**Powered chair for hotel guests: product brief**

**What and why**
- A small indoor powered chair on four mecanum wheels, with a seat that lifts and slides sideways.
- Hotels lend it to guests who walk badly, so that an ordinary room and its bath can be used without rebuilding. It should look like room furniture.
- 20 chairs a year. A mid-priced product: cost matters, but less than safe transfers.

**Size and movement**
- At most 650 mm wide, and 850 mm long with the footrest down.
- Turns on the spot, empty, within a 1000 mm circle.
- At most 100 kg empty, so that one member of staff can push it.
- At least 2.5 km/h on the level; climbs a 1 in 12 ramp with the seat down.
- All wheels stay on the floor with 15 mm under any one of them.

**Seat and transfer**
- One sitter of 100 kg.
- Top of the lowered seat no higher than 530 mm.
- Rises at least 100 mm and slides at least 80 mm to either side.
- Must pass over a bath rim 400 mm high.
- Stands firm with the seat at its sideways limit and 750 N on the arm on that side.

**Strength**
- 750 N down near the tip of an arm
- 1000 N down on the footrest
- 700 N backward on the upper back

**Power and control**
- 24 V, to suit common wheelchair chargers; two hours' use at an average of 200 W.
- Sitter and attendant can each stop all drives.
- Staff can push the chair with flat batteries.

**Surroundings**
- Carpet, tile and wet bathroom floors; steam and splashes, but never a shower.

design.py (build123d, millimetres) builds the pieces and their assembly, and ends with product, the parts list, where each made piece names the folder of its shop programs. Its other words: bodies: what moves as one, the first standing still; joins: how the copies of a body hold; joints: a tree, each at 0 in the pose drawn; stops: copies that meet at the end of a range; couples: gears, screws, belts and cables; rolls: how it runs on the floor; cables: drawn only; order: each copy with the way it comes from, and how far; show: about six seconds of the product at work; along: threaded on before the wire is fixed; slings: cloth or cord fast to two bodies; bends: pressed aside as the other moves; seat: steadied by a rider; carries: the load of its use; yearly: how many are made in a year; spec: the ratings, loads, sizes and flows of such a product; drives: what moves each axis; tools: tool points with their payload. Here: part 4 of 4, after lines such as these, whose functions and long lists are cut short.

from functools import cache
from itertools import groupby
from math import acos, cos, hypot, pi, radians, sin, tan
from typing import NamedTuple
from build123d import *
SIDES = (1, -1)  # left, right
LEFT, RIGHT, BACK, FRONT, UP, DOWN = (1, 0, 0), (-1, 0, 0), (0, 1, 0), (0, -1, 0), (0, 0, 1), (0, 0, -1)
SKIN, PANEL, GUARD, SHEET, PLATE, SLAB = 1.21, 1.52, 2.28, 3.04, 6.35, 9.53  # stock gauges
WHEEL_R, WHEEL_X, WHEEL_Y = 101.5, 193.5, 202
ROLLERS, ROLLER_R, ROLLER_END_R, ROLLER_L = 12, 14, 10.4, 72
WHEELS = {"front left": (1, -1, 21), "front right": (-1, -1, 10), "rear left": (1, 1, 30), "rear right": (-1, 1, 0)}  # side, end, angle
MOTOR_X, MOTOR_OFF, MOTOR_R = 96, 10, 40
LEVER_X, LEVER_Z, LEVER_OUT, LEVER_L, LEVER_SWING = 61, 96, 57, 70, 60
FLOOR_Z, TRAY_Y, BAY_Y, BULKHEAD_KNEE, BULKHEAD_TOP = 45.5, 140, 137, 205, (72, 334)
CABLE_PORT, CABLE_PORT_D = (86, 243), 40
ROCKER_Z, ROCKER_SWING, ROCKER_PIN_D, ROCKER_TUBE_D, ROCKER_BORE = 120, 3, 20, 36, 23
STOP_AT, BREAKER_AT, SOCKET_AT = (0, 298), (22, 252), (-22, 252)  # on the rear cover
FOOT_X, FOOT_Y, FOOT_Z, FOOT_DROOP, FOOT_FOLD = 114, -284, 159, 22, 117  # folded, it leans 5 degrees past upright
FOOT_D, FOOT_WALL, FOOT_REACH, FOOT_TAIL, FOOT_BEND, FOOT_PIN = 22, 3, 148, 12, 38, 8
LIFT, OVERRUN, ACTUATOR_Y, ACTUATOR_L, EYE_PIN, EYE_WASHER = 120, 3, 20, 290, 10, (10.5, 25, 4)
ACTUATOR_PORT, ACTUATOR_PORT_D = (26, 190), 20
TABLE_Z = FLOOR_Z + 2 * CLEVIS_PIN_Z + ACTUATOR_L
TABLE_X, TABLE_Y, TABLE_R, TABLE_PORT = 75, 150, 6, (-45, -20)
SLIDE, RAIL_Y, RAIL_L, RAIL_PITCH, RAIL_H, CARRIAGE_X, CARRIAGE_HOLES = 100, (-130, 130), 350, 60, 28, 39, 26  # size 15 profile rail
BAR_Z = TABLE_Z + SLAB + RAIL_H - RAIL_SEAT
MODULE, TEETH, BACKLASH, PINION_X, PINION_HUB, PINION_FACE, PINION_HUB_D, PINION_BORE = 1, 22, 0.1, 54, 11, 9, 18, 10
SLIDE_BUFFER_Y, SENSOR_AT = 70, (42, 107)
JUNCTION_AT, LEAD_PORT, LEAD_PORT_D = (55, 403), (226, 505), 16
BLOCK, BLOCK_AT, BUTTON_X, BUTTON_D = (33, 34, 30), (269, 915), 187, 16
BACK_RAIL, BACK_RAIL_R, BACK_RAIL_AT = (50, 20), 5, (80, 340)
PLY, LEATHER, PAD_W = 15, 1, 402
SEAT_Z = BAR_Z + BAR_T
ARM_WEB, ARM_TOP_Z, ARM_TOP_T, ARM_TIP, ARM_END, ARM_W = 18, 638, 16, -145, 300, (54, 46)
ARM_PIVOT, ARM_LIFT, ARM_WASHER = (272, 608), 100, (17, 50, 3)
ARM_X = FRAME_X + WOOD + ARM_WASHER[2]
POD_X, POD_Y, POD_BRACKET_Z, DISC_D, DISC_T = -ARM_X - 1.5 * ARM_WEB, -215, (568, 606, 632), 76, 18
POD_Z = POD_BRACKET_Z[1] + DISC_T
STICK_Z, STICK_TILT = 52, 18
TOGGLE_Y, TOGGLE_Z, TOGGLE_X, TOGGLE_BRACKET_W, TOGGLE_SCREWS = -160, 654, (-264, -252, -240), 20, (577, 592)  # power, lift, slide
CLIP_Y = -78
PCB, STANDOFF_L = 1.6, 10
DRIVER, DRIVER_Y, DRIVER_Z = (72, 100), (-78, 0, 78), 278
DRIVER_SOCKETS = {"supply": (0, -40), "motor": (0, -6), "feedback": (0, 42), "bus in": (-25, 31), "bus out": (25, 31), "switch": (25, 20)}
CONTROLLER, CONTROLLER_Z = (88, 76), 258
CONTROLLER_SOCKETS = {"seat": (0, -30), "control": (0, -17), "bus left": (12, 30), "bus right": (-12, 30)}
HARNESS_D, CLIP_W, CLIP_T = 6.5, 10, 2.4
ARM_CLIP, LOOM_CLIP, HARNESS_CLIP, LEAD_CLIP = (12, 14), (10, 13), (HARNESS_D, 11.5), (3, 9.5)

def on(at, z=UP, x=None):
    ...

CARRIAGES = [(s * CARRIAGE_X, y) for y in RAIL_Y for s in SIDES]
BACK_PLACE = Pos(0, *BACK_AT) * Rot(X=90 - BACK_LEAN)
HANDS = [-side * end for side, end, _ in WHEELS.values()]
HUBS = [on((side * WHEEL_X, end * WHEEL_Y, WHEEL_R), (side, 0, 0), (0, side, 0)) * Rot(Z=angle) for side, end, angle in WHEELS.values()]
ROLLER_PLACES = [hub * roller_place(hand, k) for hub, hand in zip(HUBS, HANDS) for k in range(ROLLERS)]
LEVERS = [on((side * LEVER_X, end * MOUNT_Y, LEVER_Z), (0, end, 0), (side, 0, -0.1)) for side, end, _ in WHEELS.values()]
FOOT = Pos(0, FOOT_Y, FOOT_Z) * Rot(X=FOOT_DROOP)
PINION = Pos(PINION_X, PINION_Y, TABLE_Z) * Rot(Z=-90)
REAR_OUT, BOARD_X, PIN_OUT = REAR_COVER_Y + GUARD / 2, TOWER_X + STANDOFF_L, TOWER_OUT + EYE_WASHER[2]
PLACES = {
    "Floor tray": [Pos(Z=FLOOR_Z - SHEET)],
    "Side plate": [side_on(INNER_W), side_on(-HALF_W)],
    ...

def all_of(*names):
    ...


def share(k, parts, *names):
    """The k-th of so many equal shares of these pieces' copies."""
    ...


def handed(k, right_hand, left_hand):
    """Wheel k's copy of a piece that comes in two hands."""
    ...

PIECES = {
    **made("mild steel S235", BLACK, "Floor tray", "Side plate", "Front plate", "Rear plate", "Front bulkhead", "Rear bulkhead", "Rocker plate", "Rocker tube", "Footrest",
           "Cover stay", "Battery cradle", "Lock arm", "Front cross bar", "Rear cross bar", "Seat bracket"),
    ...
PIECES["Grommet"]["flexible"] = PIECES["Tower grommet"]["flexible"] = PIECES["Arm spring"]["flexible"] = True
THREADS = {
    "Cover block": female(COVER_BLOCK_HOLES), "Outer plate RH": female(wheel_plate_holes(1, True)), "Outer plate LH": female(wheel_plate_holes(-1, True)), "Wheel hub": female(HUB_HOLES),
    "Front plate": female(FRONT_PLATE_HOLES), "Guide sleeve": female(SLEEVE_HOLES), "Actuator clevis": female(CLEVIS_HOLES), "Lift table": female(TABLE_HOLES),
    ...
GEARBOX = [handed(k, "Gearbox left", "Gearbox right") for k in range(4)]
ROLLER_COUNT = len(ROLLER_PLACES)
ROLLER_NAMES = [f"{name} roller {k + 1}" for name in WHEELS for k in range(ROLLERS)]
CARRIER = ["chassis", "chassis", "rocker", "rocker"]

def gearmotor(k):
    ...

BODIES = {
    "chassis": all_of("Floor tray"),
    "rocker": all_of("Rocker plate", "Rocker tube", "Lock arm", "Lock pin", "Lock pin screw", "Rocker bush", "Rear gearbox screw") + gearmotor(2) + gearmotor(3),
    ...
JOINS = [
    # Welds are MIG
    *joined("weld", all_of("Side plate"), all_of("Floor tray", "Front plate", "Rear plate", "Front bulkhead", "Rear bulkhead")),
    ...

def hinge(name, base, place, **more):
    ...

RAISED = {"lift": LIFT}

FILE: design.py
JOINTS = [
    hinge("rocker", "chassis", on((0, WHEEL_Y, ROCKER_Z), BACK), range=[-ROCKER_SWING, ROCKER_SWING], holds_by="load"),  # an uneven floor moves it, until the lift locks it
    *(hinge(f"{name} wheel", CARRIER[k], HUBS[k]) for k, name in enumerate(WHEELS)),
    *(hinge(name, f"{list(WHEELS)[k // ROLLERS]} wheel", ROLLER_PLACES[k]) for k, name in enumerate(ROLLER_NAMES)),
    # A detent inside the gearbox holds each lever at both ends
    *(hinge(f"{name} lever", CARRIER[k], LEVERS[k], range=sorted([0, -HANDS[k] * LEVER_SWING]), holds_by=[GEARBOX[k], f"Freewheel lever-{k + 1}"]) for k, name in enumerate(WHEELS)),
    hinge("footrest", "chassis", on((0, FOOT_Y, FOOT_Z), RIGHT), range=[0, FOOT_FOLD], holds_by=["Footrest wave washer-1", "Footrest-1"]),  # both washers press
    # The actuator's end switches stop the lift at 0 and at LIFT; the range runs on to the hard stops behind them
    {"name": "lift", "type": "slide", "on": "chassis", "moves": "table", "at": (0, ACTUATOR_Y, TABLE_Z), "axis": UP, "range": [-OVERRUN, LIFT + OVERRUN]},
    # The seat slides only at the top of the lift, where the rocker is locked; off centre, the centre sensor disables the wheels and the lift.
    {"name": "slide", "type": "slide", "on": "table", "moves": "seat", "at": (0, RAIL_Y[0], BAR_Z), "axis": LEFT, "range": [-SLIDE, SLIDE], "after": RAISED},
    hinge("pinion", "table", PINION),
    *(hinge(f"{hand} arm", "seat", on((s * ARM_X, *ARM_PIVOT), RIGHT), range=[0, ARM_LIFT], holds_by=[f"Arm washer-{3 - s}", f"Post {hand}-1"]) for hand, s in zip(("left", "right"), SIDES)),
    # The stick has a gimbal and a centring spring inside the joystick
    {"name": "stick", "type": "ball", "on": "right arm", "moves": "stick", "at": (POD_X, POD_Y, POD_Z + STICK_Z), "axis": UP, "range": [-STICK_TILT, STICK_TILT],
     "holds_by": ["Joystick top-1", "Joystick knob-1"]},
]
STOPS = [{"joint": joint, "at": at, "between": [a, b]} for joint, at, a, b in (
    *(("rocker", s * ROCKER_SWING, "Rocker plate-1", "Rear plate-1") for s in SIDES),
    ("footrest", 0, "Footrest-1", "Footrest fork-1"), ("footrest", FOOT_FOLD, "Footrest-1", "Footrest fork-1"),
    ("lift", -OVERRUN, "Lift table-1", "Bush keeper-1"), ("lift", LIFT + OVERRUN, "Stop disc-1", "Bush keeper-4"),
    ("slide", -SLIDE, "Seat bracket-1", "Slide buffer-1"), ("slide", SLIDE, "Seat bracket-2", "Slide buffer-2"),
    *((f"{hand} arm", at, f"Arm web {hand}-1", f"Cheek {hand}-1") for hand in ("left", "right") for at in (0, ARM_LIFT)))]


def put(copies, way=None, travel=40):
    copies = ([copies] if copies[0] == "@" or copies[-1].isdigit() else all_of(copies)) if isinstance(copies, str) else copies
    return {"put": copies, **({"from": tuple(way), "travel": travel} if way is not None else {})}


def driven(*copies, travel=40):
    """Screws, nuts and bushes go in along their own axes."""
    copies = [copy for item in copies for copy in put(item)["put"]]
    axis = lambda copy: (copy.rpartition("-")[0], tuple(round(v, 6) for v in PLACES[copy.rpartition("-")[0]][int(copy.rpartition("-")[2]) - 1].z_axis.direction))
    return [put(list(alike), key[1], travel) for key, alike in groupby(copies, axis)]


def aside(name, steps, way, travel):
    return [{"group": name, "steps": steps}, put(f"@{name}", way, travel)]


def gearmotor_step(k):
    return put(gearmotor(k) + share(k, 4, "Output shaft", "Freewheel lever", "Lever grip"), DOWN, 330)


def wheel_steps(k, name):
    out = HUBS[k].z_axis.direction
    steps = [put(f"Wheel hub-{k + 1}"), put(handed(k, "Inner plate RH", "Inner plate LH"), out, 60), put(handed(k, "Outer plate RH", "Outer plate LH"), out), *driven(share(k, 4, "Wheel screw"))]
    for n in range(k * ROLLERS, (k + 1) * ROLLERS):
        steps += aside(ROLLER_NAMES[n], [put(f"Roller core-{n + 1}"), *driven(f"Roller tread-{n + 1}", travel=75),
                                         *driven(share(n, ROLLER_COUNT, "Roller bearing", "Roller shim"), travel=12)], ROLLER_PLACES[n].x_axis.direction, 40)
        steps += [*driven(f"Roller axle-{n + 1}", travel=110), *driven(f"Axle screw-{n + 1}", travel=12)]
    return [put(f"Wheel key-{k + 1}", HUBS[k].x_axis.direction, 15), *aside(f"{name} wheel", steps, out, 90), *driven(share(k, 4, "Wheel washer", "Wheel nut"))]


def wooden_side(k, hand, way):
    inward = -Vector(way)
    return aside(f"{hand} side", [put(f"Cheek {hand}"), put(f"Side rail {hand}", inward), put(f"Post {hand}", inward), *driven(share(k, 2, "Cheek screw", "Arm bush")),
                                  put(share(k, 2, "Frame insert"), inward), put(f"Button block-{k + 1}", inward), put(f"Post button-{k + 1}", UP),
                                  *driven(share(k, 2, "Post clip", "Post clip screw"))], way, 60)


def cushion_steps(k, name, way):
    return [put(f"{name} board"), put(share(k, 2, "Cushion insert"), -Vector(way)), put(f"{name} foam", way), put(f"{name} cover", way, 80)]


def arm_steps(k, hand, way, fittings=()):
    outer, inner = share(k, 2, "Arm washer")
    steps = [put(f"Arm web {hand}"), put(share(k, 2, "Dowel"), UP), put(f"Arm top {hand}", UP), *driven(share(k, 2, "Arm insert")),
             *aside(f"{hand} pivot", [put(f"Arm plate-{k + 1}"), *driven(f"Arm axle-{k + 1}")], -Vector(way), 40), *driven(share(k, 2, "Arm plate screw"), outer, travel=70), *fittings]
    return [*aside(f"{hand} arm", steps, way, 90), *driven(inner, share(k, 2, "Arm nut washer", "Arm spring", "Arm nut"), travel=50)]


def clear_of(screw):
    """A carriage that covers a rail screw is pushed along its rail."""
    at = PLACES["Rail screw"][all_of("Rail screw").index(screw)].position
    return {copy: (RAIL_PITCH * x / abs(x), 0, 0) for copy, (x, y) in zip(all_of("Rail carriage"), CARRIAGES) if hypot(at.X - x, at.Y - y) < 36}

def led_in(copies, *path):
    return {"put": copies, "path": [tuple(Vector(way) * travel) for way, travel in path]}


BACK_OUT = BACK_PLACE.z_axis.direction
ORDER = [
    put("Floor tray"), *driven("Strap nut", travel=15), *aside("front bulkhead", [put("Front bulkhead"), put("Controller standoff", BACK, 20)], UP, 40),
    *aside("rear bulkhead", [put("Rear bulkhead"), *driven("Rocker nut", "Switchgear nut"), put("Contactor standoff", FRONT)], UP, 40),
    put("Side plate-1", LEFT), put("Side plate-2", RIGHT), put("Front plate", FRONT),
    *aside("rear plate", [put("Rear plate"), put("Rear cover stud", FRONT)], BACK, 40), *aside("stay", [put("Cover stay"), *driven("Stay nut", travel=60)], FRONT, 40),
    *driven("Grommet", travel=15), put("Rocker buffer", DOWN), *driven("Buffer nut"), put("Footrest fork", FRONT), *driven("Fork screw"),
    *aside("rocker", [put("Rocker plate"), put("Rocker tube", FRONT), put("Lock arm", FRONT), *driven("Rocker bush")], DOWN, 200), *driven("Rocker pin", travel=150), *driven("Lock pin", "Lock pin screw"),
    *aside("tower", [
        put("Tower wall-1"), *driven(share(0, 2, "Tower nut"), travel=15), put(share(0, 2, "Driver standoff"), RIGHT, 20),
        *(step for k in (0, 1) for step in aside(f"guide {k + 1}", [put(f"Guide sleeve-{k + 1}"), *driven(share(k, 2, "Guide bush", "Bush keeper", "Keeper screw")),
                                                                    put(f"Lift column-{k + 1}", DOWN, 210), put(("Lock fork", "Stop disc")[k], DOWN), *driven(f"Column screw-{k + 1}")], RIGHT, 40)),
        put("Actuator clevis-1", RIGHT), put(all_of("Actuator housing", "Actuator motor", "Actuator rod"), UP, 340),
        *aside("second wall", [put("Tower wall-2"), *driven(share(1, 2, "Tower nut"), "Tower grommet", travel=15), put(share(1, 2, "Driver standoff"), LEFT, 20)], RIGHT, 40),
        *driven("Sleeve pin", "Sleeve screw"), put("Actuator clevis-2", UP), *driven("Actuator washer", "Lower actuator pin", "Upper actuator pin", "Actuator nut", travel=90),
        *driven("Driver board", "Loom clip-1", "Harness clip-1", "Clip washer", "Driver screw")], UP, 320),
    put("Tower shim", UP, 270), *driven("Tower screw", "Lower clevis screw", "Controller board", "Controller screw", "Contactor", "Fuse block", travel=20), *driven("Switchgear screw", travel=130),
    *map(gearmotor_step, range(4)), *driven("Front gearbox screw", "Rear gearbox screw", travel=25),
    # The batteries come out upward with the seat raised, the screens and the rear cover off, the deck pushed up and the drivers unplugged.
    put("Battery cradle", UP, 300), put("Battery", UP, 300), put("Battery strap", UP, 300), *driven("Strap screw", "Battery fuse", "Terminal screw"),
    *(step for k, name in enumerate(WHEELS) for step in wheel_steps(k, name)),
    *aside("deck", [put("Deck"), *driven("Deck nut", travel=10)], UP, 80),
    *(step for k, way in enumerate((RIGHT, LEFT)) for step in aside(f"screen {k + 1}", [put(f"Side screen-{k + 1}"), *driven(share(k, 2, "Screen nut", "Screen trim"))], UP, 200)),
    *driven("Screen screw", "Deck screw", travel=10), put("Lift bellows", UP, 60),
    {"group": "front cover", "steps": [put("Front cover"), *driven("Front cover nut", travel=10), put("Cover trim left", LEFT), put("Cover trim right", RIGHT), put("Name plate", FRONT),
                                       put("Cover block", DOWN), *driven("Front cover screw")]},
    led_in(["@front cover"], (UP, 25), (FRONT, 110)), *driven("Cover block screw", "Stay screw"),
    *aside("rear cover", [put("Rear cover"), put("Stop button", BACK, 60), put(all_of("Breaker", "Charge socket"), FRONT), *driven("Stop button nut", "Breaker nut", "Socket nut", travel=50)], BACK, 90),
    *driven("Rear cover nut", "Wall buffer"),
    put("Footrest", FOOT.z_axis.direction, 35), put("Footrest wave washer", FOOT.z_axis.direction, 35), *driven("Footrest pin", travel=50), *driven("Footrest nut", travel=12),
    *aside("slide", [
        put("Front cross bar"), put("Seat bracket-1", LEFT), put("Rear cross bar", UP), put("Seat bracket-2", RIGHT),
        *(put(share(k, 2, "Profile rail", "Rail carriage"), DOWN, 80) for k in (0, 1)),
        *({**put([screw], DOWN), "aside": clear_of(screw)} for screw in all_of("Rail screw")), *driven("Sensor target screw"), put("Slide rack", DOWN), *driven("Rack screw"),
        *aside("table", [put("Lift table"), *aside("slide drive", [put(all_of("Slide motor", "Slide shaft")), put("Slide pinion", UP), *driven("Set screw")], DOWN, 40),
                         *driven("Slide motor screw", "Slide buffer", "Centre sensor", "Sensor nut", "Table gland", "Loom clip-2", "Table clip screw")], DOWN, 70),
        *driven("Carriage screw")], UP, 60),  # the rack is then set against the pinion over a feeler, and its screws are tightened from above
    *driven("Table screw", "Upper clevis screw"),
    *wooden_side(0, "left", LEFT), put("Back rail", RIGHT), *wooden_side(1, "right", RIGHT),
    *(step for k, way in enumerate((RIGHT, LEFT)) for step in (led_in(share(k, 2, "Frame screw")[:2], (way, 20), (UP, 80)), *driven(share(k, 2, "Frame screw")[2:], travel=20))),
    *driven("Lead bush", travel=50), put("Junction box", UP, 60), led_in(all_of("Junction screw"), (LEFT, 30), (UP, 80)),
    {"group": "seat cushion", "steps": [*cushion_steps(0, "Seat", UP), put("Seat piping-1", LEFT), put("Seat piping-2", RIGHT), *driven("Harness clip-2", "Seat clip", "Seat clip screw")]},
    led_in(["@seat cushion"], (UP, 20), (FRONT, 480)),
    led_in(share(0, 2, "Seat screw"), (DOWN, 40), (FRONT, 200)), *driven(share(1, 2, "Seat screw")),
    *aside("back cushion", cushion_steps(1, "Back", BACK_OUT), BACK_OUT, 120), *driven("Back washer", "Back screw"),
    *arm_steps(0, "left", LEFT),
    *arm_steps(1, "right", RIGHT, [
        put("Joystick bracket", RIGHT), *driven("Joystick bracket screw"), put("Joystick disc", UP), *driven("Disc screw"),
        *aside("toggles", [put("Toggle bracket"), put(all_of("Power switch", "Toggle switch"), DOWN, 20), *driven("Toggle nut", "Power switch cap")], RIGHT, 60),
        put("Cable clip", DOWN), *driven("Pan screw"),
        # The joystick is bought with its case screws in
        *aside("joystick", [put(all_of("Joystick base", "Joystick top", "Joystick boot", "Joystick knob")), *driven("Case screw", travel=50)], UP, 40), *driven("Joystick screw")]),
]


def lead(d, *route):
    """A cable through points (x, y, z), each with its direction if that matters; a name says which body carries the points after it."""
    stations, body = [], "chassis"
    for item in route:
        if isinstance(item, str):
            body = item
        else:
            stations.append((body, Vector(item[:3]), item[3:]))
    chord = lambda k: (stations[k + 1][1] - stations[k][1]).normalized()
    ways = [Vector(*way) if way else chord(k - 1) + chord(k) for k, (_, _, way) in enumerate(stations)]
    return {"d": d, "finish": "black rubber", "through": [[body, tuple(at), tuple(way.normalized())] for (body, at, _), way in zip(stations, ways)]}


def into_driver(side, y, socket, out=False):
    """Straight into a socket of the driver board at that place, or out of it."""
    across, up = DRIVER_SOCKETS[socket]
    points = [(side * (BOARD_X + PCB + off), y + side * across, DRIVER_Z + up, (side if out else -side, 0, 0)) for off in (10, 0)]
    return points[::-1] if out else points


def from_controller(socket):
    x, up = CONTROLLER_SOCKETS[socket]
    return [(x, -BAY_Y - STANDOFF_L - PCB - off, CONTROLLER_Z + up, FRONT) for off in (0, 10)]


def port(side, end, level, outward=1, x=85):
    """Aslant through a bulkhead's grommet, past the motor."""
    return (side * x, end * (BAY_Y + SHEET / 2), CABLE_PORT[1] + 6.5 * (level - 1.5), (-side * outward * 0.75, end * outward * 0.66, 0))


def clipped(name, k, size, way, off=(0, 0)):
    """Through a clip from end to end, so far off the middle of its loop."""
    middle = (PLACES[name][k] * Pos(size[1], 0, (size[0] + CLIP_T) / 2)).position + (off[0], 0, off[1])
    return [(*(middle - Vector(way) * s * CLIP_W / 2), way) for s in SIDES]


def side_leads(s):
    """Supply, bus and wheel motor leads of the three drivers on one side."""
    across, leads = (-s, 0, 0), []
    bays = [[(s * 80, 81, 239), (s * 98, 108, 240, BACK)], [(s * 101, 50, 246, BACK), (s * 101, 100, 246, BACK)], [(s * 104, -25, 253, BACK), (s * 104, 96, 253, BACK)]]
    for level, (y, bay) in enumerate(zip(DRIVER_Y[::-1], bays), 1):
        leads.append(lead(6, *into_driver(s, y, "supply", True), *bay, port(s, 1, level), (s * 45, 155, 236 + 7 * level, across), (s * 28, 155, 236 + 7 * level, across)))
    for y, after in zip(DRIVER_Y[::s], DRIVER_Y[::s][1:]):
        leads.append(lead(4, *into_driver(s, y, "bus out", True), (s * 66, (y + after) / 2, DRIVER_Z + DRIVER_SOCKETS["bus out"][1], (0, s, 0)), *into_driver(s, after, "bus in")))
    leads.append(lead(4, *from_controller("bus left" if s > 0 else "bus right"), (s * 33, -178, 272, (s, 0, -0.4)), port(s, -1, 3, -1), (s * 96, -112, 280, UP),
                      *into_driver(s, DRIVER_Y[0], "bus in" if s > 0 else "bus out")))
    for end, body in ((-1, "chassis"), (1, "rocker")):
        y, inward = end * DRIVER_Y[2], (0, -end, 0)
        leads.append(lead(6, body, (s * MOTOR_X, end * 149, 310, inward), "chassis", (s * 92, end * 108, 292), *into_driver(s, y, "motor")))
        leads.append(lead(4, body, (s * 89, end * 156, 327, inward), "chassis", (s * 86, end * 105, 322), *into_driver(s, y, "feedback")))
    return leads


def button_lead(s):
    """Down the post and along the seat bracket; the left one crosses under the seat."""
    post = [(s * BUTTON_X, BLOCK_AT[0], 902, DOWN), *clipped("Post clip", 1 - s, LEAD_CLIP, DOWN), (s * 200.5, 276, 770), (s * 200.5, 241, 615, DOWN),
            *clipped("Post clip", 2 - s, LEAD_CLIP, DOWN), (s * 197.5, 248, 512, DOWN), (s * 197, 215, 393, FRONT)]
    under = [(178, 182, 406), *clipped("Seat clip", 0, LEAD_CLIP, RIGHT), *clipped("Seat clip", 1, LEAD_CLIP, RIGHT), (-170, 174, 408)] if s > 0 else []
    return lead(3, "seat", *post, *under, (-184, 145, 396 + 6 * s, FRONT), (-184, 78, 402 + 4 * s, FRONT))


def loom_lead(d, start, off, rise, socket):
    """From the table in a loop long enough for the lift, through the clip below the middle left driver, and up to its socket."""
    x, z = off
    return lead(d, "table", *start, (62 + x, 112 + z, 335, DOWN), "chassis", (88 + x, 55, 296 - z), (86 + x, -30, 286 - z, FRONT), (72 + x, -68 + z, 262, DOWN), (54 + x, -40, 227 + z),
                *clipped("Loom clip", 0, LOOM_CLIP, BACK, off), (66 + x, 54 - z, 240, UP), rise, *into_driver(1, 0, socket))


def actuator_lead(d, y, rise, socket):
    """Through the grommet in the tower's wall and up to the middle right driver."""
    y -= ACTUATOR_PORT[0]
    return lead(d, (-21, y, ACTUATOR_PORT[1], RIGHT), (-37, y, ACTUATOR_PORT[1], RIGHT), (-55, y + 6, 212, UP), rise, *into_driver(-1, 0, socket))


def arm_lead(d, start, s, hang):
    """Through the clip under the right arm and, in a loop of 530, to the bush near the arm's pivot, which is 455 from the clip of the raised arm."""
    x, y, z = -239 + 2.5 * s, LEAD_PORT[0] - 2.6 * s, LEAD_PORT[1]
    return lead(d, "right arm", *start, (x, CLIP_Y - 5, 562, (0, 1, -0.3)), (x, CLIP_Y + 5, 558.5, (0, 1, -0.4)), hang, "seat", (-243, -42 + 8 * s, 447), (-250, 80, 348 + 4 * s, BACK),
                (-259, y - 20, 420), (-262, y, z - 18, UP), (-244, y, z, LEFT), (-202, y, z, LEFT), (-185, y, z - 18, DOWN), (-188, y - 12, 425), (-192, 165, 400 + 4 * s, FRONT),
                (-192, 108, 400 + 4 * s, FRONT), (-191, 78, 402.5 + 6.5 * s, FRONT))


CABLES = [
    # The plugs, lugs and ties on the leads are not drawn
    # Batteries, breaker and contactor
    lead(5, (74, -78, 218, (1, -0.2, 0.4)), (102, -104, 230, FRONT), port(1, -1, 0), (0, -190, 212, RIGHT), port(-1, -1, 0, -1), (-104, -106, 226, BACK), (-104, -85, 222.5, BACK)),
    lead(5, (104, 85, 222.5, BACK), (104, 106, 226, BACK), port(1, 1, 0), (48, 170, 238), (38, 180, 295, UP), (36, 196, 322, BACK), (33, 212, 285, DOWN), (30, 229, BREAKER_AT[1], BACK)),
    lead(5, (-74, 78, 218, (-1, 0.2, 0.4)), (-102, 104, 230, BACK), port(-1, 1, 0), (-45, 167, 238, LEFT), (-21, 170, 242, LEFT)),
    lead(5, (14, 229, BREAKER_AT[1], FRONT), (20, 212, 285, UP), (23, 196, 322, FRONT), (27, 180, 290, DOWN), (33, 210, 220, DOWN), (16, 212, 192, RIGHT)),
    lead(5, (-13, 212, 195, UP), (-7, 190, 219, FRONT), (0, 170, 239, UP)),
    # Unswitched plus, charge socket, stop button and contactor coil; the loops let the rear cover come off with its leads on
    lead(5, (13, 212, 195, UP), (16, 190, 219, FRONT), (18, 170, 239, UP)),
    lead(5, (SOCKET_AT[0], 255, SOCKET_AT[1], FRONT), (-24, 225, 285, UP), (-32, 200, 322, FRONT), (-45, 170, 300), (-28, 154, 290, LEFT)),
    lead(4, (0, 218.3, STOP_AT[1], FRONT), (0, 205, 275, DOWN), (0, 192, 254, FRONT), (0, 179, 280, UP), (0, 179, 298, UP), (0, 164, 314, FRONT)),
    lead(4, (0, 215, 168, BACK), (-16, 229, 172, RIGHT), (-31, 205, 205), (-42, 166, 222), (-28, 160, 238, LEFT)),
    # Controller to the fuse block
    lead(4, *from_controller("control"), (22, -178, 243, LEFT), port(1, -1, 1.5, -1, 77), (113, -70, 240, BACK), (113, 50, 234, BACK), (93, 118, 230),
         port(1, 1, 0.5, 1, 79), (48, 150, 234), (28, 148, 238, RIGHT)),
    *side_leads(1), *side_leads(-1),
    # Lift actuator: motor; encoder and end switches
    actuator_lead(5, 2.5, (-72, -12, 252, UP), "motor"), actuator_lead(4, -2.5, (-74, -10, 300, UP), "feedback"),
    # Slide motor, its encoder and the centre sensor
    loom_lead(5, [(54, 9, 349, BACK), *clipped("Loom clip", 1, LOOM_CLIP, BACK, (0, -2.4))], (0, -2.4), (70, 26, 268, FRONT), "motor"),
    loom_lead(4, [(51, 9, 357, BACK), *clipped("Loom clip", 1, LOOM_CLIP, BACK, (-2, 2))], (-2, 2), (75, 14, 303), "feedback"),
    loom_lead(3, [(*SENSOR_AT, 353, DOWN)], (2.5, 2), (66, 36, 287), "switch"),
    # Seat harness: a loop for the lift, up through the table's gland, and a loop for the slide
    lead(HARNESS_D, *from_controller("seat"), (-26, -183, 233, RIGHT), port(-1, -1, 1.5, -1), (-98, -112, 239, BACK), (-72, -72, 230), *clipped("Harness clip", 0, HARNESS_CLIP, BACK),
         (-50, 25, 223, BACK), (-76, 64, 258), (-102, 88, 286, UP), "table", (-73, 25, 326), (-65, -12, 332), (*TABLE_PORT, TABLE_Z - 22, UP), (*TABLE_PORT, TABLE_Z + SLAB, UP),
         (-22, -20, 405, LEFT), (75, 25, 408, BACK), "seat", *clipped("Harness clip", 1, HARNESS_CLIP, RIGHT), (-160, 55, 403, RIGHT), (-180, 55, 403, RIGHT)),
    # Joystick, seat switches and post buttons
    arm_lead(5, [(-227, -186, 655, (0.6, 0.8, -0.2)), (-220, -150, 628), (-222, -112, 587)], 1, (-238, -55, 520)),
    arm_lead(4, [(TOGGLE_X[2], TOGGLE_Y, 637, DOWN), (-239, -146, 600), (-241, -115, 578)], -1, (-243, -62, 525)),
    *(lead(2, "right arm", (x, TOGGLE_Y + y, 637, DOWN), ((x + TOGGLE_X[2]) / 2, TOGGLE_Y + y, 629, LEFT), (TOGGLE_X[2], TOGGLE_Y + y, 637, UP)) for x, y in zip(TOGGLE_X, (4, -4))),
    button_lead(1), button_lead(-1),
]

product = {
    "name": "Omnidirectional mecanum-wheel powered chair with lifting and sliding seat",
    "yearly": 20,
    "pieces": {name: {**entry, **({"threads": THREADS[name]} if name in THREADS else {})} for name, entry in PIECES.items()},
    "bodies": BODIES,
    "joins": JOINS,
    "joints": JOINTS,
    "stops": STOPS,
    "couples": [{"follows": "pinion", "drive": "slide", "ratio": 360 / (pi * MODULE * TEETH), "between": ["Slide pinion-1", "Slide rack-1"]}],
    "bends": [["Joystick boot-1", "Joystick knob-1"], *([f"Rocker buffer-{k + 1}", other] for k in (0, 1) for other in ("Rocker plate-1", GEARBOX[k + 2]))],
    "slings": [["Lift bellows-1", "chassis", "table"]],
    "rolls": {"along": FRONT, "wheels": [[f"{name} wheel", *share(k, 4, "Roller tread")] for k, name in enumerate(WHEELS)]},
    # The wheels have spring brakes; lift and slide have none, and hold because their screw and worm lock themselves
    "drives": [*({"joint": f"{name} wheel", "by": [GEARBOX[k], f"Output shaft-{k + 1}"], "rated": 12, "peak": 30, "speed": 480, "brake": True} for k, name in enumerate(WHEELS)),
               {"joint": "lift", "by": ["Actuator housing-1", "Actuator rod-1"], "rated": 3000, "peak": 3000, "speed": 10, "brake": True},
               {"joint": "slide", "by": ["Slide motor-1", "Slide shaft-1"], "rated": 300, "peak": 500, "speed": 23, "brake": True}],
    "tools": [{"on": "Seat board-1", "at": (0, -20, SEAT_Z + PLY), "payload_kg": 100}],
    "carries": [{"on": ["Seat board-1"], "newtons": 1000}],
    "seat": "Seat cover-1",
    # Rails
    #   Battery: two 12 V 20 Ah blocks in series, 24 V, each with a 60 A fuse on its plus terminal; 50 A through the breaker, which is also the isolator, on 6 mm2; every lug has a boot.
    #   Charging: 5 A from the socket through a 7.5 A fuse; its third contact tells the controller, which keeps the wheels off. The lift still runs, so flat batteries can be reached.
    #   Drives: 24 V, 50 A, from the contactor to the fuse block, and through 20 A fuses on 2 x 2.5 mm2 to each of the six driver boards (15 A lasting, 20 A for 5 s).
    #   The controller charges this rail through 22 ohm before it closes the contactor, and measures it: a welded contact or a low battery sounds the horn and bars driving.
    #   Control: 24 V, 2 A, from ahead of the contactor through a 3 A fuse, the 7-core control lead and the red power switch on the arm; switched off, nothing draws current.
    #   Logic: 5 V, 0.5 A, from each board's converter. Gates: 12 V, 10 mA, from each driver's regulator.
    # Loads and inputs
    #   Wheel motors (8 A, 20 A peak): the H-bridges of the four corner drivers, on 2 x 2.5 mm2. Their brakes (0.4 A), encoders and freewheel switches:
    #   the same drivers' feedback sockets, on 7-core leads.
    #   Lift actuator (5 A): the middle right driver, on 2 x 1.5 mm2; its encoder and end switches at the feedback socket. Above the lower end the wheels only creep, at 0.15 m/s.
    #   Slide motor (3 A): the middle left driver, on 2 x 1.5 mm2, which stops it when its current shows an obstacle; its encoder at the feedback socket.
    #   Centre sensor: that driver's switch socket, and from there the fourth core of the bus. With the seat off centre, or that core broken, a gate on each other driver
    #   shuts its bridge down and sets its brake, whatever the processors do.
    #   Joystick (RS-485), power switch, lift and slide toggles and the attendant's post buttons: the controller, through the junction box and the 12-core seat harness.
    #   A key on the joystick shifts the stick's sideways tilt between turning and driving sideways.
    #   Stop: the sitter's power switch and the attendant's stop button lie in series with the contactor's coil, whose other end the controller switches.
    #   Each cuts all drives, and the brakes drop.
    #   The drivers listen to the controller on two RS-485 chains, left and right. They are alike, so five switch sockets and two bus sockets stay empty. There is no fan.
    "cables": CABLES,
    "order": ORDER,
    "show": [{"move": {"roll": 450}, "seconds": 1.5}, {"move": {"lift": LIFT, "left arm": ARM_LIFT, "right arm": ARM_LIFT, "footrest": FOOT_FOLD}, "seconds": 1.5},
             {"move": {"slide": SLIDE}, "seconds": 1}, {"move": {"slide": 0}, "seconds": 1},
             {"move": {"lift": 0, "left arm": 0, "right arm": 0, "footrest": 0}, "seconds": 1}, {"move": {"roll": 0}, "seconds": 1}],
    "spec": {"grams": 78000, "volts": 24, "watts": 200, "run_hours": 2,
             "loads": [{"on": "Arm top left-1", "newtons": 750, "way": DOWN, "at": (ARM_X + ARM_WEB, ARM_TIP + 50, ARM_TOP_Z + ARM_TOP_T)},
                       {"on": "Footrest-1", "newtons": 1000, "way": DOWN, "at": tuple((FOOT * Pos(0, -FOOT_REACH, FOOT_D / 2)).position)},
                       {"on": "Back board-1", "newtons": 700, "way": BACK, "at": tuple((BACK_PLACE * Pos(0, BACK_RAIL_AT[1], PLY)).position)}]},
}
